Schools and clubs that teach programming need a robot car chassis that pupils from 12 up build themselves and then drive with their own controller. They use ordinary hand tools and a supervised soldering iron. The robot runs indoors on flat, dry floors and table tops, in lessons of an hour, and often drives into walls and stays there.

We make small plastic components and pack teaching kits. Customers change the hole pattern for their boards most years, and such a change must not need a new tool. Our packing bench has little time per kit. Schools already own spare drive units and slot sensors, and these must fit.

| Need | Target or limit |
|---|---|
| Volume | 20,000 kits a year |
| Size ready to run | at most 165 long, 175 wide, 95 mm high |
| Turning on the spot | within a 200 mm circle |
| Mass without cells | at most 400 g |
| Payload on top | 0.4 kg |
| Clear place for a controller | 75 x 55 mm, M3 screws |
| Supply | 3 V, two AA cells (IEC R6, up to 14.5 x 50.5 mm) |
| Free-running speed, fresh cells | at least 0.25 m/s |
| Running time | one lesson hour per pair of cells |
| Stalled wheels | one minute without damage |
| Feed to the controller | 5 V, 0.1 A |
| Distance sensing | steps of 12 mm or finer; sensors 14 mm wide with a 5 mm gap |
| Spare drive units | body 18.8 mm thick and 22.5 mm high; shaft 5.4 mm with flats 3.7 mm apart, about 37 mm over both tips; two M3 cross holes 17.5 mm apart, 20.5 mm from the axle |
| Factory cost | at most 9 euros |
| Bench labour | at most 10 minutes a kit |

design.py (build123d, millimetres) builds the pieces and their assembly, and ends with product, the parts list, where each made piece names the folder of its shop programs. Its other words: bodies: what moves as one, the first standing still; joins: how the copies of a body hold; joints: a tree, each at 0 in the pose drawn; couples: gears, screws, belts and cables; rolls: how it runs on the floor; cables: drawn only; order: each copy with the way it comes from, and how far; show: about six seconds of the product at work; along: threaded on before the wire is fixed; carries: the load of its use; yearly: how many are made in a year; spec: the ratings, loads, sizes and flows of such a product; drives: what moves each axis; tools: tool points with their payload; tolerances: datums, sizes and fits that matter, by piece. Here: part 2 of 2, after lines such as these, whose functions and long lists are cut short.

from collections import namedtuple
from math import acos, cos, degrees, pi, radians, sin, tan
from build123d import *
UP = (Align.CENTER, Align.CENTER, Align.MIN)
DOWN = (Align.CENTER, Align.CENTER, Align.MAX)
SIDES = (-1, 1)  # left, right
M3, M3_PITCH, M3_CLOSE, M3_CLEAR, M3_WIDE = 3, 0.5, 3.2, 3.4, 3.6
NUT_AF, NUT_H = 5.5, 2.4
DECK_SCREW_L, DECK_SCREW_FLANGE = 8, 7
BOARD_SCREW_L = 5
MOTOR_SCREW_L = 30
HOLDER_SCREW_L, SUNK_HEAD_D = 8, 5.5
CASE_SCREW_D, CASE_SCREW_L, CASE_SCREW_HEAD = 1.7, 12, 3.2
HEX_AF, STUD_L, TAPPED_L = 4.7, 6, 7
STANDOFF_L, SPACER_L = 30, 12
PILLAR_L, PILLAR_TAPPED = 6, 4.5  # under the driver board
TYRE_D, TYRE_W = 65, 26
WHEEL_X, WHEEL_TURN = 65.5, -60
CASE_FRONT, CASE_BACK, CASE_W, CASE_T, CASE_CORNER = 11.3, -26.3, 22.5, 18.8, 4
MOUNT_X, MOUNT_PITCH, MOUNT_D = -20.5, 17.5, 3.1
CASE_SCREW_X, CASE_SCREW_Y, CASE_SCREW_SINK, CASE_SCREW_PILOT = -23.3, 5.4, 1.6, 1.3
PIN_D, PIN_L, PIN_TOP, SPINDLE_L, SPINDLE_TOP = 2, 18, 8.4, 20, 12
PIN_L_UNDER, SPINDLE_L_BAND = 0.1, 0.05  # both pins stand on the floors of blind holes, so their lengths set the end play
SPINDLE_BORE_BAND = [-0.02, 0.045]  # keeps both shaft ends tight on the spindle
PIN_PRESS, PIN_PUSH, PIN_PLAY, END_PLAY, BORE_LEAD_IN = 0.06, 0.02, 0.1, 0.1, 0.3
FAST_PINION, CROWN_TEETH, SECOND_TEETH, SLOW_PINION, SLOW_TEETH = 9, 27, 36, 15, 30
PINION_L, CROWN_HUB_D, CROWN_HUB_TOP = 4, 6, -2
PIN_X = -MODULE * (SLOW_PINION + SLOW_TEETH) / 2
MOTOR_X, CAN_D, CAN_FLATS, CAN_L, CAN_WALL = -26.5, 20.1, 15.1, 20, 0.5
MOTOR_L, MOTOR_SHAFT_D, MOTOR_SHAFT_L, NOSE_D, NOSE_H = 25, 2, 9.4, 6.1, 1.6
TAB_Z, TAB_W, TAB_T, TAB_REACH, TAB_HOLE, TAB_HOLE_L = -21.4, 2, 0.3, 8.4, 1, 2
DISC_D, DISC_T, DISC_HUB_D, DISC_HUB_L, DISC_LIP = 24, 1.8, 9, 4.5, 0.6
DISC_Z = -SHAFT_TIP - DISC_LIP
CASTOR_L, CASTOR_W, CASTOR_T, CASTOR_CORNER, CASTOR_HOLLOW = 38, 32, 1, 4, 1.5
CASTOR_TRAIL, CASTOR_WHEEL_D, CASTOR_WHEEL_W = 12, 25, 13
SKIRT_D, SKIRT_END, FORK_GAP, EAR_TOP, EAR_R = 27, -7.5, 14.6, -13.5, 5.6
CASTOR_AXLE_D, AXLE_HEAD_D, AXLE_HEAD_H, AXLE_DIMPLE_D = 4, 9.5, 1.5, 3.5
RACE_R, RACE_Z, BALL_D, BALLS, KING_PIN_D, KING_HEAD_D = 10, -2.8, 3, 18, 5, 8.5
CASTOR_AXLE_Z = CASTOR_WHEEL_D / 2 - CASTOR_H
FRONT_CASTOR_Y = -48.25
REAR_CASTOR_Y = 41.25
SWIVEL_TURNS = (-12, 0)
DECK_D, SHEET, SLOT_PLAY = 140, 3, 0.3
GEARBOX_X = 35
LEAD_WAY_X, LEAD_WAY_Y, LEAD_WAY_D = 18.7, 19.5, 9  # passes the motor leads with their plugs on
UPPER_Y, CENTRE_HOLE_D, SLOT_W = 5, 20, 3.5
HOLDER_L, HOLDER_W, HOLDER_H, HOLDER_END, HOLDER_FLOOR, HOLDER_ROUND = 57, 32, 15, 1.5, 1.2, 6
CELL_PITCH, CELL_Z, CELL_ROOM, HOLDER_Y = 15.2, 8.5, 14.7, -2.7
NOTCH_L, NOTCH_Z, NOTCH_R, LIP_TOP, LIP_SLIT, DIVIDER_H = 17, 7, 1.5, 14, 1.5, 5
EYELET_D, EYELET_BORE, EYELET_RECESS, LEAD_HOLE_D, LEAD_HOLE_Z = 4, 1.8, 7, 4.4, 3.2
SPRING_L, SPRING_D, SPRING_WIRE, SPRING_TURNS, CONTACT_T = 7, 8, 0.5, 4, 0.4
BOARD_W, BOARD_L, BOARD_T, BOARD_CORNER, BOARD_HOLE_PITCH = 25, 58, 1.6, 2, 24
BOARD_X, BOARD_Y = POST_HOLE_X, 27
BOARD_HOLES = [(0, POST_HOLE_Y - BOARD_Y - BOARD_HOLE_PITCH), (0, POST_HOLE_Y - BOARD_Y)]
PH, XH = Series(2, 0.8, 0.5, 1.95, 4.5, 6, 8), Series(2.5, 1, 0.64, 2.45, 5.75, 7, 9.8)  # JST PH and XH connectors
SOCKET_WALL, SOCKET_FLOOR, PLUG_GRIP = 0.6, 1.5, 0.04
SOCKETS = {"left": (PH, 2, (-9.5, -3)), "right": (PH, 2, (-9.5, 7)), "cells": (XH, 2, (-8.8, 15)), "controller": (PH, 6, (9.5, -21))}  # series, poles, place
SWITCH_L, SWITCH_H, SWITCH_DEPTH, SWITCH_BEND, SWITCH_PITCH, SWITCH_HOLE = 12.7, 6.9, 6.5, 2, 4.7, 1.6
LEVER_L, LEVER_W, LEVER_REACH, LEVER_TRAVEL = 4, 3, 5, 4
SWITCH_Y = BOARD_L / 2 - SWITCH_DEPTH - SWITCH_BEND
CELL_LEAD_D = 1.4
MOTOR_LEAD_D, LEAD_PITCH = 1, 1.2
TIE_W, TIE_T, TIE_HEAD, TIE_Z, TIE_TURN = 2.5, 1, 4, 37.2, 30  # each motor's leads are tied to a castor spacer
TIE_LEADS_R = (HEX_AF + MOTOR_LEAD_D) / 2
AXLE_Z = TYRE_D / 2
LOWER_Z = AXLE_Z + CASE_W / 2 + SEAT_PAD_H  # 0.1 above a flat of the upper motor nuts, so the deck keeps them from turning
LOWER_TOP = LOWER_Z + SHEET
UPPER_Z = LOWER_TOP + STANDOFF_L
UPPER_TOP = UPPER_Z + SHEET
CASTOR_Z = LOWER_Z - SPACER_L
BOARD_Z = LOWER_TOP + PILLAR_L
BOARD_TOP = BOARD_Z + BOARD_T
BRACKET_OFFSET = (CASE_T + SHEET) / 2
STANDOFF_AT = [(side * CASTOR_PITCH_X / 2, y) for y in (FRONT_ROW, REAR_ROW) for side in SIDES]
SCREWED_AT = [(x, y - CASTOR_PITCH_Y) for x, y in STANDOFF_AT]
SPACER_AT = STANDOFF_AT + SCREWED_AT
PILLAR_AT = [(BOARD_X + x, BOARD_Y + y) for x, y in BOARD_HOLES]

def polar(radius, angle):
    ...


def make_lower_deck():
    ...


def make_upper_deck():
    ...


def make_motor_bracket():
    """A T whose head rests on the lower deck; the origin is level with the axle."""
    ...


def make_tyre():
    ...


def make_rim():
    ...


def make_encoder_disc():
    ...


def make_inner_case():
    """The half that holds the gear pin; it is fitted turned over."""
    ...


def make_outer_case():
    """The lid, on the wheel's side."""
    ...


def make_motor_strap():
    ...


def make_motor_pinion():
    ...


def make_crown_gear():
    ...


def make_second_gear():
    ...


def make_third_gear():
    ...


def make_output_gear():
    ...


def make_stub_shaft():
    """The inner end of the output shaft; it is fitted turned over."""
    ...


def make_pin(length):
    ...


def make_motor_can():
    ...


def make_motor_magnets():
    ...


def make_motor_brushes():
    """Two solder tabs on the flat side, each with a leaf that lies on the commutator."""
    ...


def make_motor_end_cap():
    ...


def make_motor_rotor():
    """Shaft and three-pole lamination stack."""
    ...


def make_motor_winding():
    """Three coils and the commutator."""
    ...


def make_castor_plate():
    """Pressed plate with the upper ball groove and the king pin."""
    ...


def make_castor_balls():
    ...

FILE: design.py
def make_castor_fork():
    """Pressed crown with the lower ball groove, two legs, and the riveted axle."""
    crown, race, ear = SKIRT_D / 2, RACE_Z - BALL_D / 2, FORK_GAP / 2
    ear_from, ear_to = CASTOR_TRAIL - 8, CASTOR_TRAIL + 3.5
    with BuildPart() as leg:
        with BuildSketch(Plane.XY.offset(SKIRT_END)):
            with BuildLine():
                inner = CenterArc((0, 0), crown - CASTOR_T, -15, 70)
                outer = CenterArc((0, 0), crown, -15, 70)
                Line(inner @ 0, outer @ 0)
                Line(inner @ 1, outer @ 1)
            make_face()
        with BuildSketch(Plane.XY.offset(EAR_TOP)):
            with Locations((ear, ear_from)):
                Rectangle(CASTOR_T, ear_to - ear_from, align=Align.MIN)
        loft(ruled=True)
        with BuildSketch(Plane.YZ.offset(ear)):
            with BuildLine():
                nose = CenterArc((CASTOR_TRAIL, CASTOR_AXLE_Z), EAR_R, 200, 175)
                Polyline(nose @ 1, (ear_to, EAR_TOP), (ear_from, EAR_TOP), nose @ 0)
            make_face()
        extrude(amount=CASTOR_T, dir=(1, 0, 0))
        with Locations(Location((ear + CASTOR_T, CASTOR_TRAIL, CASTOR_AXLE_Z), (0, 90, 0))):
            Cylinder(AXLE_HEAD_D / 2, AXLE_HEAD_H, align=UP)
        fillet(leg.edges().filter_by(GeomType.CIRCLE).filter_by(lambda e: abs(e.radius - AXLE_HEAD_D / 2) < 0.01).sort_by(Axis.X)[-1], AXLE_HEAD_H - 0.2)
        with Locations(Location((ear + CASTOR_T + AXLE_HEAD_H, CASTOR_TRAIL, CASTOR_AXLE_Z), (0, 90, 0))):
            Cone(AXLE_DIMPLE_D / 4, AXLE_DIMPLE_D / 2, AXLE_HEAD_H / 3, align=DOWN, mode=Mode.SUBTRACT)
    with BuildPart() as fork:
        with BuildSketch(Plane.XZ) as section:
            lip = RACE_Z - 0.4
            Polygon((KING_PIN_D / 2 + 0.1, race - CASTOR_T), (crown - 2.2, race - CASTOR_T), (crown - CASTOR_T, lip - 1.3), (crown - CASTOR_T, SKIRT_END), (crown, SKIRT_END),
                    (crown, lip), (crown - 1.6, lip), (RACE_R + 1, race), (KING_PIN_D / 2 + 0.1, race), align=None)
            fillet(section.vertices().group_by(Axis.Y)[-1].sort_by(Axis.X)[-1], 1.2)
        revolve(axis=Axis.Z)
        with Locations((0, crown, race - CASTOR_T)):
            Box(CASTOR_WHEEL_W + 0.8, crown, crown, align=DOWN, mode=Mode.SUBTRACT)  # the wheel passes here
        add(leg.part)
        mirror(leg.part, about=Plane.YZ)
        with Locations(Location((0, CASTOR_TRAIL, CASTOR_AXLE_Z), (0, 90, 0))):
            Cylinder(CASTOR_AXLE_D / 2, FORK_GAP + CASTOR_T)
    return fork.part


def make_castor_wheel():
    radius, half, hub = CASTOR_WHEEL_D / 2, CASTOR_WHEEL_W / 2, FORK_GAP / 2 - 0.2
    bore = CASTOR_AXLE_D / 2 + 0.1
    side = [(radius - 0.8, half), (bore + 2.4, half), (bore + 2, hub), (bore, hub)]
    with BuildPart() as wheel:
        with BuildSketch(Plane.XZ) as section:
            with BuildLine():
                ThreePointArc((radius - 0.8, -half), (radius, 0), (radius - 0.8, half))
                Polyline(*side, *[(r, -z) for r, z in reversed(side)])
            make_face()
            fillet(section.vertices().group_by(Axis.X)[-1], 1.2)
        revolve(axis=Axis.Z)
    return wheel.part


# ---------------------------------------------------------------- cell holder (bought)

CELL_BAYS = [(side * CELL_PITCH / 2, CELL_Z) for side in SIDES]
HOLDER_INSIDE = HOLDER_L / 2 - HOLDER_END


def make_holder_tray():
    with BuildPart() as tray:
        with BuildSketch(Plane.XZ) as trough:  # floor, divider, and side walls that curl over the cells
            Rectangle(HOLDER_W, CELL_Z, align=UP[1:])
            with Locations(*CELL_BAYS):
                Circle((HOLDER_W - CELL_PITCH) / 2)
                Circle(CELL_ROOM / 2 - 0.05, mode=Mode.SUBTRACT)
            with Locations(*[(x, HOLDER_FLOOR) for x, z in CELL_BAYS]):
                RectangleRounded(CELL_ROOM, CELL_Z, 2, align=UP[1:], mode=Mode.SUBTRACT)
            with Locations((0, DIVIDER_H)):
                Rectangle(CELL_PITCH + 4, 2 * HOLDER_H, align=UP[1:], mode=Mode.SUBTRACT)
            with Locations((0, LIP_TOP)):
                Rectangle(2 * HOLDER_W, HOLDER_H, align=UP[1:], mode=Mode.SUBTRACT)
        extrude(amount=HOLDER_INSIDE, both=True)
        with BuildSketch(Plane.YZ):  # room for fingers
            with Locations((0, NOTCH_Z)):
                RectangleRounded(NOTCH_L, HOLDER_H, NOTCH_R, align=UP[1:])
        extrude(amount=HOLDER_W, both=True, mode=Mode.SUBTRACT)
        with Locations(*[(0, way * (HOLDER_INSIDE - LIP_SLIT / 2), NOTCH_Z) for way in (-1, 1)]):
            Box(2 * HOLDER_W, LIP_SLIT, HOLDER_H, align=UP, mode=Mode.SUBTRACT)
        for way in (-1, 1):
            with BuildSketch(Plane.XZ.offset(way * HOLDER_INSIDE)) as wall:
                Rectangle(HOLDER_W, HOLDER_H, align=UP[1:])
                fillet(wall.vertices().group_by(Axis.Y)[-1], HOLDER_ROUND)
                with Locations(*CELL_BAYS):
                    Circle(EYELET_BORE / 2 + 0.3, mode=Mode.SUBTRACT)
            extrude(amount=way * HOLDER_END)
            with BuildSketch(Plane.XZ.offset(way * HOLDER_L / 2)):
                with Locations(*CELL_BAYS):
                    Circle(EYELET_RECESS / 2)
            extrude(amount=-way * 0.5, mode=Mode.SUBTRACT)
        with Locations(Location((0, -HOLDER_L / 2, LEAD_HOLE_Z), (90, 0, 0))):
            Cylinder(LEAD_HOLE_D / 2, 4 * LEAD_HOLE_D, mode=Mode.SUBTRACT)
        with Locations(*[(x, -HOLDER_Y, HOLDER_FLOOR) for x, z in CELL_BAYS]):
            Cone(SUNK_HEAD_D / 2 - HOLDER_FLOOR, SUNK_HEAD_D / 2, HOLDER_FLOOR, align=DOWN, mode=Mode.SUBTRACT)
            Cylinder(SUNK_HEAD_D / 2, 2, align=UP, mode=Mode.SUBTRACT)
    return tray.part


def make_holder_eyelets():
    with BuildPart() as eyelets:
        with Locations(*[Location((x, way * HOLDER_INSIDE, z), (-way * 90, 0, 0)) for x, z in CELL_BAYS for way in (-1, 1)]):
            Cylinder(EYELET_BORE / 2 + 0.3, HOLDER_END, align=UP)
            with Locations((0, 0, HOLDER_END - 0.5)):
                Cone(EYELET_D / 2, EYELET_D / 2 - 0.3, 0.5, align=UP)
            Cylinder(EYELET_BORE / 2 + 0.3, CONTACT_T, align=DOWN)
            with Locations((0, 0, -CONTACT_T)):  # rolled over the contact
                Cone(EYELET_D / 2 - 0.3, EYELET_D / 2, 0.5, align=DOWN)
            Cylinder(EYELET_BORE / 2, 3 * HOLDER_END, mode=Mode.SUBTRACT)
    return eyelets.part


def holder_spring():
    """A conical coil, wound in half turns that narrow toward the cell."""
    halves = 2 * SPRING_TURNS
    ends = [Vector((-1) ** k * (SPRING_D / 2 - SPRING_WIRE) * (1 - 0.45 * k / halves), 0, SPRING_WIRE / 2 + SPRING_L * k / halves) for k in range(halves + 1)]
    with BuildPart() as spring:
        with BuildLine() as coil:
            for k, (start, end) in enumerate(zip(ends, ends[1:])):
                TangentArc(start, end, tangent=(0, (-1) ** k, 0))
        with BuildSketch(Plane(ends[0], z_dir=(0, 1, 0))):
            Circle(SPRING_WIRE / 2)
        sweep(path=coil.wire())
    return spring.part


def make_holder_contacts():
    """A plate and a spring for each cell, the link between the cells, and two solder lugs for the leads."""
    with BuildPart() as contacts:
        with BuildSketch(Plane.XZ.offset(-HOLDER_INSIDE)):
            with Locations((0, CELL_Z)):
                SlotCenterToCenter(CELL_PITCH, 2 * EYELET_BORE)
            with Locations(*CELL_BAYS):
                Circle(SPRING_D / 2)
                Circle(EYELET_BORE / 2 + 0.3, mode=Mode.SUBTRACT)
        extrude(amount=CONTACT_T)
        with BuildSketch(Plane.XZ.offset(HOLDER_INSIDE)):
            with Locations(*CELL_BAYS):
                Circle(SPRING_D / 2)
            for side in SIDES:
                SlotCenterPoint((side * (CELL_PITCH / 4 + 1.3), (CELL_Z + LEAD_HOLE_Z) / 2 + 0.5), (side * CELL_PITCH / 2, CELL_Z), 2)
            with Locations(*CELL_BAYS):
                Circle(EYELET_BORE / 2 + 0.3, mode=Mode.SUBTRACT)
        extrude(amount=-CONTACT_T)
        for (x, z), side in zip(CELL_BAYS, SIDES):
            with Locations(Location((x, -side * (HOLDER_INSIDE - CONTACT_T / 2), z), (-side * 90, 0, 0))):
                add(holder_spring())
    return contacts.part


# ---------------------------------------------------------------- driver board


def make_driver_board():
    with BuildPart() as board:
        with BuildSketch():
            RectangleRounded(BOARD_W, BOARD_L, BOARD_CORNER)
            with Locations(*BOARD_HOLES):
                Circle(M3_CLOSE / 2, mode=Mode.SUBTRACT)
            for series, poles, place in SOCKETS.values():
                with Locations(place):
                    with GridLocations(0, series.pitch, 1, poles):
                        Circle(series.hole / 2, mode=Mode.SUBTRACT)
            with Locations((0, SWITCH_Y)):
                with GridLocations(SWITCH_PITCH, 0, 3, 1):
                    Circle(SWITCH_HOLE / 2, mode=Mode.SUBTRACT)
        extrude(amount=BOARD_T)
    return board.part


def make_socket(series, poles=2):
    """An upright JST socket with its pins in a row along y."""
    length = (poles - 1) * series.pitch + 2 * series.end
    with BuildPart() as socket:
        Box(series.width, length, series.height, align=UP)
        with Locations((0, 0, SOCKET_FLOOR)):
            Box(series.width - 2 * SOCKET_WALL, length - 2 * SOCKET_WALL, series.height, align=UP, mode=Mode.SUBTRACT)
            with Locations((-series.width / 2, 0)):
                Box(series.width, (poles - 2) * series.pitch + 1.2, series.height, align=UP, mode=Mode.SUBTRACT)  # keyway
        with GridLocations(0, series.pitch, 1, poles):
            Box(series.pin, series.pin, 3.4, align=DOWN)
    return socket.part


def make_plug(series):
    length, width, height = series.pitch + 2 * series.end, series.width - 2 * SOCKET_WALL, series.plug_top - SOCKET_FLOOR
    with BuildPart() as plug:
        with Locations((0, 0, SOCKET_FLOOR)):
            Box(width + PLUG_GRIP, length - 2 * SOCKET_WALL + PLUG_GRIP, height, align=UP)
            with Locations((-series.width / 4, 0)):
                Box(series.width / 2, 1.1, height, align=UP)  # key
        with Locations((0, 0, series.plug_top)):
            Box(width, length, 0.8, align=DOWN)  # finger grip
            with GridLocations(0, series.pitch, 1, 2):
                Cylinder(CELL_LEAD_D / 2 + 0.05, 2, align=DOWN, mode=Mode.SUBTRACT)
    return plug.part


def make_switch_body():
    """It lies on its side and faces +y; the origin is where its middle pin enters the board."""
    with BuildPart() as body:
        with Locations((0, SWITCH_BEND + SWITCH_DEPTH, SWITCH_H / 2)):
            Box(SWITCH_L, SWITCH_DEPTH, SWITCH_H, align=(Align.CENTER, Align.MAX, Align.CENTER))
            Box(LEVER_L + LEVER_TRAVEL + 0.2, 2, LEVER_W + 0.2, mode=Mode.SUBTRACT)
        with Locations((0, 0, SWITCH_H / 2)):
            with GridLocations(SWITCH_PITCH, 0, 3, 1):
                Box(1.2, SWITCH_BEND, 0.4, align=(Align.CENTER, Align.MIN, Align.MAX))
                Box(1.2, 0.4, SWITCH_H / 2 + 3.2, align=DOWN)
    return body.part


def make_switch_lever():
    with BuildPart() as lever:
        with Locations((LEVER_TRAVEL / 2, SWITCH_BEND + SWITCH_DEPTH + LEVER_REACH, SWITCH_H / 2)):
            Box(LEVER_L, LEVER_REACH + 0.95, LEVER_W, align=(Align.CENTER, Align.MAX, Align.CENTER))
    return lever.part


def make_cable_tie():
    """Drawn round a spacer at the origin and two leads that lie on its flat at +x, with the tail cut off."""
    post = HEX_AF / 2 / cos(radians(30))
    reach, half = TIE_LEADS_R + MOTOR_LEAD_D / 2, (LEAD_PITCH + MOTOR_LEAD_D) / 2
    with BuildPart() as tie:
        with BuildSketch():
            inside = Polygon((reach, -half), (reach, half), *[polar(post, angle) for angle in (90, 150, 210, 270)], align=None)
            offset(amount=TIE_T)
            add(inside, mode=Mode.SUBTRACT)
        extrude(amount=TIE_W / 2, both=True)
        with Locations((-HEX_AF / 2 - TIE_T / 2, 0)):
            Box(TIE_HEAD - 1, TIE_HEAD, TIE_HEAD, align=(Align.MAX, Align.CENTER, Align.CENTER))
    return tie.part


# ---------------------------------------------------------------- screws, nuts and standoffs (bought)


def cross_recess(span, top):
    with BuildPart() as recess:
        with Locations((0, 0, top)):
            Cone(span / 6, span / 2, span / 2, align=DOWN)
        with BuildSketch(Plane.XY.offset(top)):
            Rectangle(span, span / 4.5)
            Rectangle(span / 4.5, span)
        extrude(amount=-span, mode=Mode.INTERSECT)
    return recess.part


def make_pan_screw(d, length, head_d, head_h, flange=0, point=0.3):
    with BuildPart() as screw:
        with BuildSketch(Plane.XZ):
            with BuildLine():
                Polyline((0, head_h), (0, -length), (d / 2 - min(point, 0.4 * d), -length), (d / 2, point - length), (d / 2, 0), (head_d / 2, 0), (head_d / 2, 0.4 * head_h))
                TangentArc((0, head_h), (head_d / 2, 0.4 * head_h), tangent=(1, 0))
            make_face()
        revolve(axis=Axis.Z)
        if flange:
            Cone(flange / 2, flange / 2 - 0.2, 0.6, align=UP)
        add(cross_recess(head_d / 1.8, head_h), mode=Mode.SUBTRACT)
    return screw.part


def make_holder_screw():
    with BuildPart() as screw:
        Cylinder(M3 / 2, HOLDER_SCREW_L, align=DOWN)
        chamfer(screw.edges().group_by(Axis.Z)[0], 0.3)
        Cone(M3 / 2, SUNK_HEAD_D / 2, (SUNK_HEAD_D - M3) / 2, align=DOWN)
        add(cross_recess(M3, 0), mode=Mode.SUBTRACT)
    return screw.part


def hexagon(across_flats, height):
    """Hexagon stock with turned ends; its flats face y."""
    with BuildPart() as bar:
        Cylinder(0.59 * across_flats, height, align=UP)
        chamfer(bar.edges().filter_by(GeomType.CIRCLE), 0.08 * across_flats)
        with BuildSketch():
            RegularPolygon(across_flats / 2, 6, major_radius=False)
        extrude(amount=height, mode=Mode.INTERSECT)
    return bar.part


def make_nut():
    with BuildPart() as nut:
        add(hexagon(NUT_AF, NUT_H))
        Hole(M3 / 2)
    return nut.part


def make_standoff(length, tapped=TAPPED_L):
    with BuildPart() as standoff:
        add(hexagon(HEX_AF, length))
        Cylinder(M3 / 2, STUD_L, align=DOWN)
        chamfer(standoff.edges().group_by(Axis.Z)[0], 0.3)
        with Locations((0, 0, length)):
            Cylinder(M3 / 2, tapped, align=DOWN, mode=Mode.SUBTRACT)
    return standoff.part


# ---------------------------------------------------------------- assembly

FLIP, HALF_TURN = Rot(180, 0, 0), Rot(0, 0, 180)
GEARBOXES = [Plane((side * GEARBOX_X, 0, AXLE_Z), x_dir=(0, 1, 0), z_dir=(side, 0, 0)).location for side in SIDES]
MOTORS = [box * Plane((MOTOR_X, 0, 0), x_dir=(0, 1, 0), z_dir=(1, 0, 0)).location for box in GEARBOXES]
SHAFTS = [box * Rot(0, 0, WHEEL_TURN) for box in GEARBOXES]
GEAR_PINS = [box * Pos(PIN_X, 0, 0) for box in GEARBOXES]
WHEELS = [shaft * Pos(0, 0, WHEEL_X - GEARBOX_X) for shaft in SHAFTS]
MOUNTS = [box * Pos(MOUNT_X, side * way * MOUNT_PITCH / 2, 0) for box, side in zip(GEARBOXES, SIDES) for way in (1, -1)]  # upper, lower
BRACKETS = [Plane((side * GEARBOX_X + side * way * BRACKET_OFFSET - SHEET / 2, MOUNT_X, AXLE_Z), x_dir=(0, 1, 0), z_dir=(1, 0, 0)).location for side in SIDES for way in (-1, 1)]  # inner, outer
CASTORS = [Pos(0, y, CASTOR_Z) for y in (FRONT_CASTOR_Y, REAR_CASTOR_Y)]
FORKS = [place * Rot(0, 0, turn) for place, turn in zip(CASTORS, SWIVEL_TURNS)]
CASTOR_AXLES = [place * Pos(0, CASTOR_TRAIL, CASTOR_AXLE_Z) * Rot(0, 90, 0) for place in FORKS]
HOLDER = Pos(0, HOLDER_Y, LOWER_TOP)
TIES = [Pos(x, y, TIE_Z) * Rot(0, 0, 90 - side * (90 - TIE_TURN)) for (x, y), side in zip(SPACER_AT, SIDES)]
ON_BOARD = Pos(BOARD_X, BOARD_Y, BOARD_TOP)
SOCKET_AT = {name: ON_BOARD * Pos(*place) for name, (series, poles, place) in SOCKETS.items()}
SWITCH_AT = ON_BOARD * Pos(0, SWITCH_Y)

if __name__ == "__main__":
    bracket, rim, tyre, disc = make_motor_bracket(), make_rim(), make_tyre(), make_encoder_disc()
    inner_case, outer_case, strap = make_inner_case(), make_outer_case(), make_motor_strap()
    pinion, crown_gear, second_gear, third_gear = make_motor_pinion(), make_crown_gear(), make_second_gear(), make_third_gear()
    output_gear, stub_shaft, gear_pin, spindle = make_output_gear(), make_stub_shaft(), make_pin(PIN_L), make_pin(SPINDLE_L)
    can, magnets, end_cap, brushes = make_motor_can(), make_motor_magnets(), make_motor_end_cap(), make_motor_brushes()
    rotor, winding = make_motor_rotor(), make_motor_winding()
    castor_plate, castor_balls, castor_fork, castor_wheel = make_castor_plate(), make_castor_balls(), make_castor_fork(), make_castor_wheel()
    standoff, spacer, pillar = make_standoff(STANDOFF_L), make_standoff(SPACER_L), make_standoff(PILLAR_L, PILLAR_TAPPED)
    deck_screw = make_pan_screw(M3, DECK_SCREW_L, 5.4, 2.3, flange=DECK_SCREW_FLANGE)
    motor_screw, board_screw = make_pan_screw(M3, MOTOR_SCREW_L, 5.6, 2.4), make_pan_screw(M3, BOARD_SCREW_L, 5.6, 2.4)
    case_screw = make_pan_screw(CASE_SCREW_D, CASE_SCREW_L, CASE_SCREW_HEAD, 1.4, point=1.4)
    holder_screw, nut, socket, plug, tie = make_holder_screw(), make_nut(), make_socket(PH), make_plug(PH), make_cable_tie()

    assembly = Compound(children=[
        Pos(0, 0, LOWER_Z) * make_lower_deck(),  # Lower deck-1
        Pos(0, UPPER_Y, UPPER_Z) * make_upper_deck(),  # Upper deck-1
        *[Pos(x, y, LOWER_TOP) * standoff for x, y in STANDOFF_AT],  # Standoff
        *[Pos(x, y, UPPER_TOP) * deck_screw for x, y in STANDOFF_AT],  # Deck screw
        *[Pos(x, y, LOWER_TOP) * deck_screw for x, y in SCREWED_AT],  # Deck screw
        *[place * bracket for place in BRACKETS],  # Motor bracket
        *[place * Pos(0, 0, CASE_T / 2 + SHEET) * motor_screw for place in MOUNTS],  # Motor screw
        *[place * Pos(0, 0, -CASE_T / 2 - SHEET - NUT_H) * nut for place in MOUNTS],  # Nut
        *[box * FLIP * inner_case for box in GEARBOXES],  # Inner case
        *[box * outer_case for box in GEARBOXES],  # Outer case
        *[box * Pos(CASE_SCREW_X, way * CASE_SCREW_Y, CASE_T / 2 - CASE_SCREW_SINK) * case_screw for box in GEARBOXES for way in (-1, 1)],  # Case screw
        *[box * strap for box in GEARBOXES],  # Motor strap
        *[place * can for place in MOTORS],  # Motor can
        *[place * magnets for place in MOTORS],  # Motor magnets
        *[place * end_cap for place in MOTORS],  # Motor end cap
        *[place * brushes for place in MOTORS],  # Motor brushes
        *[place * rotor for place in MOTORS],  # Motor rotor
        *[place * winding for place in MOTORS],  # Motor winding
        *[place * Pos(0, 0, MOTOR_SHAFT_L - PINION_L) * Rot(0, 0, 90) * pinion for place in MOTORS],  # Motor pinion
        *[place * Pos(0, 0, PIN_TOP - PIN_L) * gear_pin for place in GEAR_PINS],  # Gear pin
        *[place * HALF_TURN * crown_gear for place in GEAR_PINS],  # Crown gear
        *[box * second_gear for box in GEARBOXES],  # Second gear
        *[place * HALF_TURN * third_gear for place in GEAR_PINS],  # Third gear
        *[place * output_gear for place in SHAFTS],  # Output gear
        *[place * Pos(0, 0, SPINDLE_TOP - SPINDLE_L) * spindle for place in SHAFTS],  # Spindle
        *[place * FLIP * stub_shaft for place in SHAFTS],  # Stub shaft
        *[place * Pos(0, 0, DISC_Z) * disc for place in SHAFTS],  # Encoder disc
        *[place * rim for place in WHEELS],  # Rim
        *[place * tyre for place in WHEELS],  # Tyre
        *[Pos(x, y, CASTOR_Z) * spacer for x, y in SPACER_AT],  # Castor spacer
        *[Pos(x, y, CASTOR_Z - CASTOR_T - NUT_H) * nut for x, y in SPACER_AT],  # Nut
        *[place * castor_plate for place in CASTORS],  # Castor plate
        *[place * castor_balls for place in FORKS],  # Castor balls
        *[place * castor_fork for place in FORKS],  # Castor fork
        *[place * castor_wheel for place in CASTOR_AXLES],  # Castor wheel
        HOLDER * make_holder_tray(),  # Holder tray-1
        HOLDER * make_holder_eyelets(),  # Holder eyelets-1
        HOLDER * make_holder_contacts(),  # Holder contacts-1
        *[Pos(x, 0, LOWER_TOP + HOLDER_FLOOR) * holder_screw for x, z in CELL_BAYS],  # Holder screw
        *[Pos(x, 0, LOWER_Z - NUT_H) * nut for x, z in CELL_BAYS],  # Nut
        *[Pos(x, y, LOWER_TOP) * pillar for x, y in PILLAR_AT],  # Board pillar
        *[Pos(x, y, LOWER_Z - NUT_H) * nut for x, y in PILLAR_AT],  # Nut
        Pos(BOARD_X, BOARD_Y, BOARD_Z) * make_driver_board(),  # Driver board-1
        *[Pos(x, y, BOARD_TOP) * board_screw for x, y in PILLAR_AT],  # Board screw
        *[SOCKET_AT[name] * socket for name in ("left", "right")],  # Socket
        *[SOCKET_AT[name] * plug for name in ("left", "right")],  # Plug
        SOCKET_AT["cells"] * make_socket(XH),  # Cell socket-1
        SOCKET_AT["cells"] * make_plug(XH),  # Cell plug-1
        SOCKET_AT["controller"] * make_socket(*SOCKETS["controller"][:2]),  # Controller socket-1
        SWITCH_AT * make_switch_body(),  # Switch body-1
        SWITCH_AT * make_switch_lever(),  # Switch lever-1
        *[place * tie for place in TIES],  # Cable tie
    ])


# ---------------------------------------------------------------- product

SIDE_NAMES = ("left", "right")
CASTOR_NAMES = ("front", "rear")
MOTOR_PARTS = ("Motor can", "Motor magnets", "Motor end cap", "Motor brushes", "Motor rotor", "Motor winding")
CASTOR_PARTS = ("Castor plate", "Castor balls", "Castor fork", "Castor wheel")
MOTOR = "small brushed DC motor 130, 3-6 V, 4300 rpm and 1 A stalled at 3 V, knurled shaft"
CASTOR = "swivel castor, top plate 38 x 32, 25 x 13 PP wheel, 10 kg"
CELL_HOLDER = "battery holder 2 x AA, 57 x 32 x 15, leads, 3 V"
SWITCH = "power slide switch SS-12D11, right angle, SPDT, 3 A"
FROM_ABOVE, FROM_BELOW = [0, 0, 1], [0, 0, -1]


def copies(name, *numbers):
    return [f"{name}-{n}" for n in numbers]


def made(folder, material, finish, **more):
    return {"folder": folder, "material": material, "finish": finish, **more}


def bought(name, material, finish, grams, **more):
    return {"bought": name, "material": material, "finish": finish, "grams": grams, **more}


def m3_thread(male, start, end):
    return {"male": male, "d": M3, "pitch": M3_PITCH, "from": [0, 0, start], "to": [0, 0, end]}


def standoff_entry(length, grams, tapped=TAPPED_L):
    name = f"male-female hexagon standoff M3 x {length} + {STUD_L}, {HEX_AF} across flats, brass"
    return bought(name, "brass", "brass", grams, threads=[m3_thread(True, 0, -STUD_L), m3_thread(False, length, length - tapped)])


def lead(d, colour, points, first, straight):
    """A wire through points on the frame. It leaves along first, stands upright at the points numbered in straight, and ends downward in its plug."""
    spots = [Vector(p) for p in points]
    ways = [Vector(first), *[(b - a).normalized() + (c - b).normalized() for a, b, c in zip(spots, spots[1:], spots[2:])], Vector(0, 0, -1)]
    for n in straight:
        ways[n] = Vector(0, 0, ways[n].Z)
    return {"d": d, "finish": f"{colour} plastic", "through": [["frame", list(p), list(w.normalized())] for p, w in zip(spots, ways)]}


def plug_entry(name, pole, above=0):
    """Where a lead enters its plug; the red one, pole 1, lies toward +y."""
    series = SOCKETS[name][0]
    return tuple(SOCKET_AT[name].position + (0, pole * series.pitch / 2, series.plug_top + above))


def cell_lead(colour, pole):
    """From its lug out of the holder's front wall, back along the left side, and round the rear standoffs to the board."""
    red, front = pole < 0, HOLDER_Y - HOLDER_L / 2
    low = LOWER_TOP + CELL_LEAD_D / 2 + 0.3
    z = low if red else low + CELL_LEAD_D + 0.1
    start = (pole * 1.2, front + HOLDER_END + CONTACT_T, LOWER_TOP + LEAD_HOLE_Z + 0.5)
    round_post = [(start[0] - 0.8, front - 1.6, start[2] - 0.7 * red), (-7, front - 4.6, z + 0.5), (-15, front - 1.3, z), (-22, front + 0.2, z), (-27.6, -27.5, z)]
    if red:
        back = [(-28.8, -12, z + 0.3), (-28.7, 16, z + 0.2), (-29.5, 44, z), (-27, 58, z + 2.5), (-19, 61, 57), (-4, 63.2, 63), (15, 60.4, 68.5), (23.5, 49, 72)]
    else:
        back = [(-32, -12, z), (-36, 4, low + 0.2), (-35, 30, low + 0.4), (-28, 49, low + 3), (-19, 58.5, 53), (-4, 61, 59), (12, 59.2, 71.5), (22.4, 51, 74.8), (24.8, 44, 73.8)]
    return lead(CELL_LEAD_D, colour, [start, *round_post, *back, plug_entry("cells", -pole, 2), plug_entry("cells", -pole, -1.5)], (0, -1, 0), straight=[-2])


def motor_lead(side, colour, pole):
    """From its tab round the end cap, up through the tie, back under the middle of the deck, and up to the board.
    The left gearmotor is the right one turned over, so its plus tab is the lower one."""
    tab = side * pole  # 1: the upper tab
    tab_y, pair, name = MOTOR_X + TAB_Z, LEAD_PITCH / 2, SIDE_NAMES[side > 0]
    round_cap = [(CAN_FLATS / 2, tab_y, TAB_REACH - 0.2), (4, tab_y - 0.3, 10), (0, tab_y - 0.4, 10.65), (-5, tab_y, 9.6), (-10.2, tab_y + 2, 6)]
    points = [(side * (GEARBOX_X + x), y, AXLE_Z + tab * z) for x, y, z in round_cap]
    tied = (TIES[side > 0] * Pos(TIE_LEADS_R, pole * pair)).position
    points += [(side * 24.6, -39.5, 34), (side * 21.6, -35, 32.6)] if tab > 0 else [(side * 21.4, -40, 31.2)]
    in_tie = [len(points), len(points) + 1]
    points += [tuple(tied + (0, 0, way * TIE_W / 2)) for way in (-1, 1)]
    lane, z = -pole * pair, LOWER_Z - 1.8 + side * pair  # the right pair lies on the left one
    points += [(side * 14.5 + lane, -28.5 + side * lane, z), (side * 5 + lane, -20 + side * lane, z), (lane, -7, z), (lane, 4, z), (6 + lane, 14 - lane, z - 1)]
    x, y = LEAD_WAY_X - side * pair, LEAD_WAY_Y + pole * pair
    points += [(x - 5, y - 0.8, z - 2), (x, y, LOWER_Z + SHEET / 2), (x, y, 65 + 1.5 * side)]
    in_deck = [len(points) - 2, len(points) - 1]
    end = plug_entry(name, pole, 2)
    points += [((x + end[0]) / 2, (y + end[1]) / 2, 70.6 + 2.4 * side - 0.8 * pole), end, plug_entry(name, pole, -1.5)]
    return lead(MOTOR_LEAD_D, colour, points, (-side, 0, tab * 0.6), straight=[*in_tie, *in_deck, -2])


bodies, joins, joints, couples, drives, order = {"frame": ["Lower deck-1"]}, [], [], [], [], []

for n, (side, name) in enumerate(zip(SIDES, SIDE_NAMES), 1):
    out, x = [side, 0, 0], side * GEARBOX_X
    bodies[f"{name} wheel"] = [f"{piece}-{n}" for piece in ("Output gear", "Spindle", "Stub shaft", "Encoder disc", "Rim", "Tyre")]
    bodies[f"{name} third gear"] = [f"Third gear-{n}"]
    bodies[f"{name} second gear"] = [f"Second gear-{n}"]
    bodies[f"{name} crown gear"] = [f"Crown gear-{n}"]
    bodies[f"{name} rotor"] = [f"Motor rotor-{n}", f"Motor winding-{n}", f"Motor pinion-{n}"]
    # The tyre is a stretch fit, which drives by friction, and the motor's shaft is knurled under the pinion
    joins += [[f"{a}-{n}", f"{b}-{n}", how] for a, b, how in (
        ("Gear pin", "Inner case", "press"), ("Spindle", "Stub shaft", "press"), ("Spindle", "Output gear", "press"),
        ("Motor pinion", "Motor rotor", "press"), ("Encoder disc", "Stub shaft", "press"), ("Rim", "Output gear", "press"),
        ("Tyre", "Rim", "snap"), ("Motor strap", "Inner case", "snap"), ("Motor strap", "Outer case", "snap"))]
    for part, y, axis in (("wheel", 0, [1, 0, 0]), ("third gear", PIN_X, [1, 0, 0]), ("second gear", 0, [1, 0, 0]), ("crown gear", PIN_X, [1, 0, 0]), ("rotor", MOTOR_X, [0, 1, 0])):
        joints.append({"name": f"{name} {part}", "type": "hinge", "on": "frame", "moves": f"{name} {part}", "at": [x, y, AXLE_Z], "axis": axis})
    couples += [{"follows": f"{name} {follows}", "drive": f"{name} {drive}", "ratio": ratio, "between": [f"{a}-{n}", f"{b}-{n}"]} for follows, drive, ratio, a, b in (
        ("third gear", "wheel", -SLOW_TEETH / SLOW_PINION, "Third gear", "Output gear"),
        ("second gear", "third gear", -SLOW_TEETH / SLOW_PINION, "Second gear", "Third gear"),
        ("crown gear", "second gear", -SECOND_TEETH / FAST_PINION, "Crown gear", "Second gear"),
        ("rotor", "crown gear", -side * CROWN_TEETH / FAST_PINION, "Motor pinion", "Crown gear"))]
    # On two fresh cells: 90 rpm (0.31 m/s) unloaded. The driver's limit of 0.58 A holds a stalled wheel to 0.8 kg cm, the teeth to 35 MPa and the motor to 1 W.
    drives.append({"joint": f"{name} wheel", "by": [f"Motor can-{n}", f"Motor rotor-{n}"], "rated": 0.025, "peak": 0.078, "speed": 540})
    order += [
        {"group": f"{name} motor", "steps": [
            {"put": [f"{piece}-{n}" for piece in MOTOR_PARTS]},
            {"put": [f"Motor pinion-{n}"], "from": [0, 1, 0], "travel": 8}]},
        {"group": f"{name} gearmotor", "steps": [
            {"put": [f"Inner case-{n}"]},
            # Teeth, pins and journals get silicone grease before the outer case goes on
            *[{"put": [f"{piece}-{n}"], "from": out, "travel": 35} for piece in ("Gear pin", "Stub shaft", "Spindle", "Crown gear", "Second gear", "Third gear", "Output gear", "Outer case")],
            {"put": copies("Case screw", 2 * n - 1, 2 * n), "from": out, "travel": 15},
            {"put": [f"@{name} motor"], "from": [0, -1, 0], "travel": 25},
            {"put": [f"Motor strap-{n}"], "from": [0, -1, 0], "travel": 30}]},
        {"group": f"{name} outer bracket", "steps": [{"put": [f"Motor bracket-{2 * n}"]}, {"put": [f"Motor screw-{2 * n}"], "from": out, "travel": 35}]},
        {"group": f"{name} wheel", "steps": [{"put": [f"Rim-{n}"]}, {"put": [f"Tyre-{n}"], "from": out, "travel": 30}]},
    ]

for n, (name, swivel, axle) in enumerate(zip(CASTOR_NAMES, CASTORS, CASTOR_AXLES), 1):
    bodies[f"{name} fork"] = [f"Castor fork-{n}", f"Castor balls-{n}"]  # the balls roll, and go round at half the fork's speed
    bodies[f"{name} castor wheel"] = [f"Castor wheel-{n}"]
    joints += [
        {"name": f"{name} swivel", "type": "hinge", "on": "frame", "moves": f"{name} fork", "at": list(swivel.position + (0, 0, RACE_Z)), "axis": [0, 0, 1]},
        {"name": f"{name} castor wheel", "type": "hinge", "on": f"{name} fork", "moves": f"{name} castor wheel", "at": list(axle.position), "axis": list(axle.z_axis.direction)}]

bodies["switch lever"] = ["Switch lever-1"]
joints.append({"name": "switch", "type": "slide", "on": "frame", "moves": "switch lever", "at": list(SWITCH_AT.position + (0, SWITCH_BEND + SWITCH_DEPTH, SWITCH_H / 2)),
               "axis": [-1, 0, 0], "range": [0, LEVER_TRAVEL], "holds_by": ["Switch lever-1", "Switch body-1"]})
BOARD_SOCKETS = ["Socket-1", "Socket-2", "Cell socket-1", "Controller socket-1"]
joins += [[part, "Driver board-1", "solder"] for part in ("Switch body-1", *BOARD_SOCKETS)]
joins += [[plug, socket, "press"] for plug, socket in zip(("Plug-1", "Plug-2", "Cell plug-1"), BOARD_SOCKETS)]  # held by their sprung contacts and friction lock
joins += [[f"Cable tie-{n}", f"Castor spacer-{n}", "tie"] for n in (1, 2)]

order += [
    {"group": "driver", "steps": [
        {"put": ["Driver board-1"]},
        {"put": BOARD_SOCKETS, "from": FROM_ABOVE, "travel": 10},
        {"put": ["Switch body-1", "Switch lever-1"], "from": FROM_ABOVE, "travel": 10}]},
    {"put": ["Lower deck-1"]},
    {"put": copies("Board pillar", 1, 2), "from": FROM_ABOVE, "travel": 10},
    {"put": copies("Nut", 15, 16), "from": FROM_BELOW, "travel": 10},
    {"put": copies("Motor bracket", 1, 3), "from": FROM_ABOVE, "travel": 30},
]
# One hand holds the gearmotor against the deck and the inner bracket, which its slot locates. The other brings the outer bracket
# with the lower screw, on which the gearmotor then hangs, so that both hands are free for the lower nut.
# The upper nut slides in along the deck, which keeps it from turning. Screws that clamp acrylic take 0.1 N m.
for n, (side, name) in enumerate(zip(SIDES, SIDE_NAMES), 1):
    order += [
        {"put": [f"@{name} gearmotor"], "from": FROM_BELOW, "travel": 45},
        {"put": [f"@{name} outer bracket"], "from": [side, 0, 0], "travel": 35},
        {"put": [f"Nut-{2 * n}"], "from": [-side, 0, 0], "travel": 8},
        {"put": [f"Nut-{2 * n - 1}"], "from": [-side, 0, 0], "travel": 8},
        {"put": [f"Motor screw-{2 * n - 1}"], "from": [side, 0, 0], "travel": 35}]
order += [{"put": [f"Encoder disc-{n}"], "path": [[-side * (DISC_HUB_L - DISC_LIP + 0.3), 0, 0], [0, 0, -30]]} for n, side in enumerate(SIDES, 1)]

order += [
    {"put": ["Holder tray-1", "Holder eyelets-1", "Holder contacts-1"], "from": FROM_ABOVE, "travel": 20},
    {"put": copies("Holder screw", 1, 2), "from": FROM_ABOVE, "travel": 25},
    {"put": copies("Nut", 13, 14), "from": FROM_BELOW, "travel": 30},
    {"put": copies("Deck screw", 5, 6, 7, 8), "from": FROM_ABOVE, "travel": 20},
    {"put": copies("Standoff", 1, 2, 3, 4), "from": FROM_ABOVE, "travel": 20},
    {"put": copies("Castor spacer", *range(1, 9)), "from": FROM_BELOW, "travel": 20},
    {"put": [f"{piece}-1" for piece in CASTOR_PARTS], "from": FROM_BELOW, "travel": 20},
    {"put": [f"{piece}-2" for piece in CASTOR_PARTS], "from": FROM_BELOW, "travel": 20},
    {"put": copies("Nut", 5, 7, 9, 11), "path": [[0, 0, -STUD_L], [-4, 0, 0], [0, 0, -25]]},
    {"put": copies("Nut", 6, 8, 10, 12), "path": [[0, 0, -STUD_L], [4, 0, 0], [0, 0, -25]]},
    {"put": ["@driver"], "from": FROM_ABOVE, "travel": 30},
    {"put": copies("Board screw", 1, 2), "from": FROM_ABOVE, "travel": 20},
    # The motors' plugs come up through the lead way, between the holder and the board
    *[{"put": [f"Plug-{n}"], "path": [[0, 0, 10], [LEAD_WAY_X - SOCKET_AT[name].position.X, LEAD_WAY_Y - SOCKET_AT[name].position.Y, 0], [0, 0, -50]]} for n, name in enumerate(SIDE_NAMES, 1)],
    {"put": ["Cell plug-1"], "from": FROM_ABOVE, "travel": 15},
    {"put": copies("Cable tie", 1, 2), "in_place": "tied"},
    {"put": ["@left wheel"], "from": [-1, 0, 0], "travel": 20},
    {"put": ["@right wheel"], "from": [1, 0, 0], "travel": 20},
    {"put": ["Upper deck-1"], "from": FROM_ABOVE, "travel": 20},
    {"put": copies("Deck screw", 1, 2, 3, 4), "from": FROM_ABOVE, "travel": 15},
]

product = {
    "name": "Round two-wheel robot chassis",
    "yearly": 20000,
    "pieces": {
        "Lower deck": made("lower_deck", "acrylic", "#f7f6fa plastic"),
        "Upper deck": made("upper_deck", "acrylic", "#f7f6fa plastic"),
        "Motor bracket": made("motor_bracket", "acrylic", "#f3ecec plastic"),
        "Rim": made("rim", "ABS", "#f0a91c plastic"),
        "Tyre": made("tyre", "rubber NR", "black rubber"),
        "Encoder disc": made("encoder_disc", "ABS", "black plastic"),
        "Inner case": made("inner_case", "ABS", "#e8c513 plastic"),
        "Outer case": made("outer_case", "ABS", "#e8c513 plastic"),
        "Motor strap": made("motor_strap", "PP", "clear", flexible=True),
        "Motor pinion": made("motor_pinion", "acetal (POM)", "white plastic"),
        "Crown gear": made("crown_gear", "PA6", "#f2ecdc plastic"),
        "Second gear": made("second_gear", "acetal (POM)", "white plastic"),
        "Third gear": made("third_gear", "PA6", "#f2ecdc plastic"),
        "Output gear": made("output_gear", "acetal (POM)", "white plastic"),
        "Stub shaft": made("stub_shaft", "acetal (POM)", "white plastic"),
        "Driver board": made("driver_board", "FR4", "#efeee9 plastic"),  # white solder mask
        "Gear pin": bought(f"gear shaft pin {PIN_D} m6 x {PIN_L}, ground steel wire, length +0/-{PIN_L_UNDER}", "steel", "steel", 0.44),
        "Spindle": bought(f"hardened gear shaft pin {PIN_D} m6 x {SPINDLE_L}, ground steel wire, length +/-{SPINDLE_L_BAND}", "steel", "steel", 0.5),
        "Case screw": {"bought": f"TAPPING {CASE_SCREW_D}x{CASE_SCREW_L}"},
        "Motor screw": {"bought": f"ISO7045 M3x{MOTOR_SCREW_L}"},  # with a nylon locking patch, as it clamps plastics that shake
        "Board screw": {"bought": f"ISO7045 M3x{BOARD_SCREW_L}"},
        "Nut": {"bought": "ISO4032 M3"},
        "Deck screw": bought(f"cross pan head screw with collar M3 x {DECK_SCREW_L}, nickel plated, nylon locking patch", "steel", "nickel", 0.8, threads=[m3_thread(True, 0, -DECK_SCREW_L)]),
        "Holder screw": bought(f"cross countersunk screw M3 x {HOLDER_SCREW_L}, nickel plated", "steel", "nickel", 0.5, threads=[m3_thread(True, -1.3, -HOLDER_SCREW_L)]),
        "Standoff": standoff_entry(STANDOFF_L, 4.8),
        "Castor spacer": standoff_entry(SPACER_L, 1.9),
        "Board pillar": standoff_entry(PILLAR_L, 1, PILLAR_TAPPED),
        "Motor can": bought(MOTOR, "steel", "zinc steel", 5.5),
        "Motor magnets": bought(MOTOR, "ferrite", "dark grey", 4),
        "Motor end cap": bought(MOTOR, "nylon", "#e8e0d6 plastic", 0.9),
        "Motor brushes": bought(MOTOR, "copper", "copper", 0.1),
        "Motor rotor": bought(MOTOR, "steel", "steel", 4.5),
        "Motor winding": bought(MOTOR, "copper", "copper", 2),
        "Castor plate": bought(CASTOR, "zinc steel", "zinc steel", 10),
        "Castor balls": bought(CASTOR, "steel", "steel", 2),
        "Castor fork": bought(CASTOR, "zinc steel", "zinc steel", 13),
        "Castor wheel": bought(CASTOR, "PP", "#dcdce2 plastic", 4.6),
        "Holder tray": bought(CELL_HOLDER, "PP", "black plastic", 4.5),
        "Holder eyelets": bought(CELL_HOLDER, "brass", "brass", 0.2),
        "Holder contacts": bought(CELL_HOLDER, "spring steel, nickel plated", "nickel", 1.3),
        "Socket": bought("JST PH socket B2B-PH-K, 2 poles, keyed, 2 A", "nylon", "white plastic", 0.15),
        "Plug": bought("JST PH plug PHR-2 with crimp contacts, 2 poles, keyed, 2 A", "nylon", "white plastic", 0.15),
        "Cell socket": bought("JST XH socket B2B-XH-A, 2 poles, keyed, 3 A", "nylon", "white plastic", 0.25),
        "Cell plug": bought("JST XH plug XHP-2 with crimp contacts, 2 poles, keyed, 3 A", "nylon", "white plastic", 0.25),
        "Controller socket": bought("JST PH socket B6B-PH-K, 6 poles, keyed, 2 A", "nylon", "white plastic", 0.4),
        "Cable tie": bought(f"nylon cable tie {TIE_W} wide, drawn round a hexagon spacer and two leads", "nylon", "white plastic", 0.1),
        "Switch body": bought(SWITCH, "zinc steel", "zinc steel", 1.5),
        "Switch lever": bought(SWITCH, "pom", "black plastic", 0.3),
    },
    "tolerances": {piece: {"features": [{"at": [0, 0, floor - PIN_D], "d": PIN_D - PIN_PRESS, "size": SPINDLE_BORE_BAND}]}
                   for piece, floor in (("Output gear", SPINDLE_TOP), ("Stub shaft", SPINDLE_L - SPINDLE_TOP))},
    "bodies": bodies,
    "joins": joins,
    "joints": joints,
    "couples": couples,
    "drives": drives,
    "tools": [{"on": "Upper deck-1", "at": [0, UPPER_Y, UPPER_TOP], "payload_kg": 0.4}],
    "carries": [{"on": ["Upper deck-1"], "newtons": 4}],
    # It stands on the tyres and rocks a degree or so onto one castor or the other; it overturns at about 35 degrees, or 20 with its payload.
    "rolls": {"along": [0, -1, 0], "wheels": [["left wheel", "Tyre-1"], ["right wheel", "Tyre-2"], ["front castor wheel", "Castor wheel-1"], ["rear castor wheel", "Castor wheel-2"]]},
    # Motor rail: 3 V from two AA cells, 0.5 A running, 1.5 A with both motors stalled and the controller fed; it then sags to 2.1 V.
    # Cells: red and black lead, 24 AWG, to the XH socket J1, then the self-resetting fuse F1 (holds 1.1 A), the 3 A slide switch, which stops both drives,
    # and Q9 and Q10, which block cells put in backwards.
    # Right motor: bridge Q1 to Q4 (4 A), limited to 0.58 A by the comparator U3, PH socket J3, red lead to the upper tab and black to the lower, 26 AWG.
    # On both motors red is on the plus tab, which turns the rotor anticlockwise as seen from its pinion; the board exchanges the left motor's poles.
    # Left motor: bridge Q5 to Q8, limited alike, PH socket J2, red lead to the lower tab and black to the upper. The decoder U1 and the inverters U2 drive the gates, one diagonal of a bridge at a time.
    # Logic rail: 5 V, 0.1 A, stepped up by U4 from any supply over 0.9 V. The diode D1 passes it on to the user's controller, and keeps one on USB from feeding the motors or the cells.
    # The keyed socket J4 carries that rail, and an ahead and a back signal for each motor; with both alike the motor coasts. There are no brakes, fans or sensors.
    "cables": [
        cell_lead("red", -1), cell_lead("black", 1),
        *[motor_lead(side, colour, pole) for side in SIDES for colour, pole in (("red", 1), ("black", -1))],
    ],
    "order": order,
    "show": [
        {"move": {"switch": LEVER_TRAVEL, "front swivel": -SWIVEL_TURNS[0]}, "seconds": 0.4},
        {"move": {"roll": 220}, "seconds": 2},
        {"move": {"front swivel": 180 - SWIVEL_TURNS[0], "rear swivel": -180}, "seconds": 0.8},
        {"move": {"roll": 0}, "seconds": 2},
        {"move": {"front swivel": 0, "rear swivel": 0}, "seconds": 0.8},
    ],
    # The holder is empty, as the kit is sold: the buyer adds two AA cells.
    "spec": {"grams": 320, "volts": 3, "size": [2 * WHEEL_X + TYRE_W, DECK_D + UPPER_Y, None]},  # the mass is an estimate, without cells
}
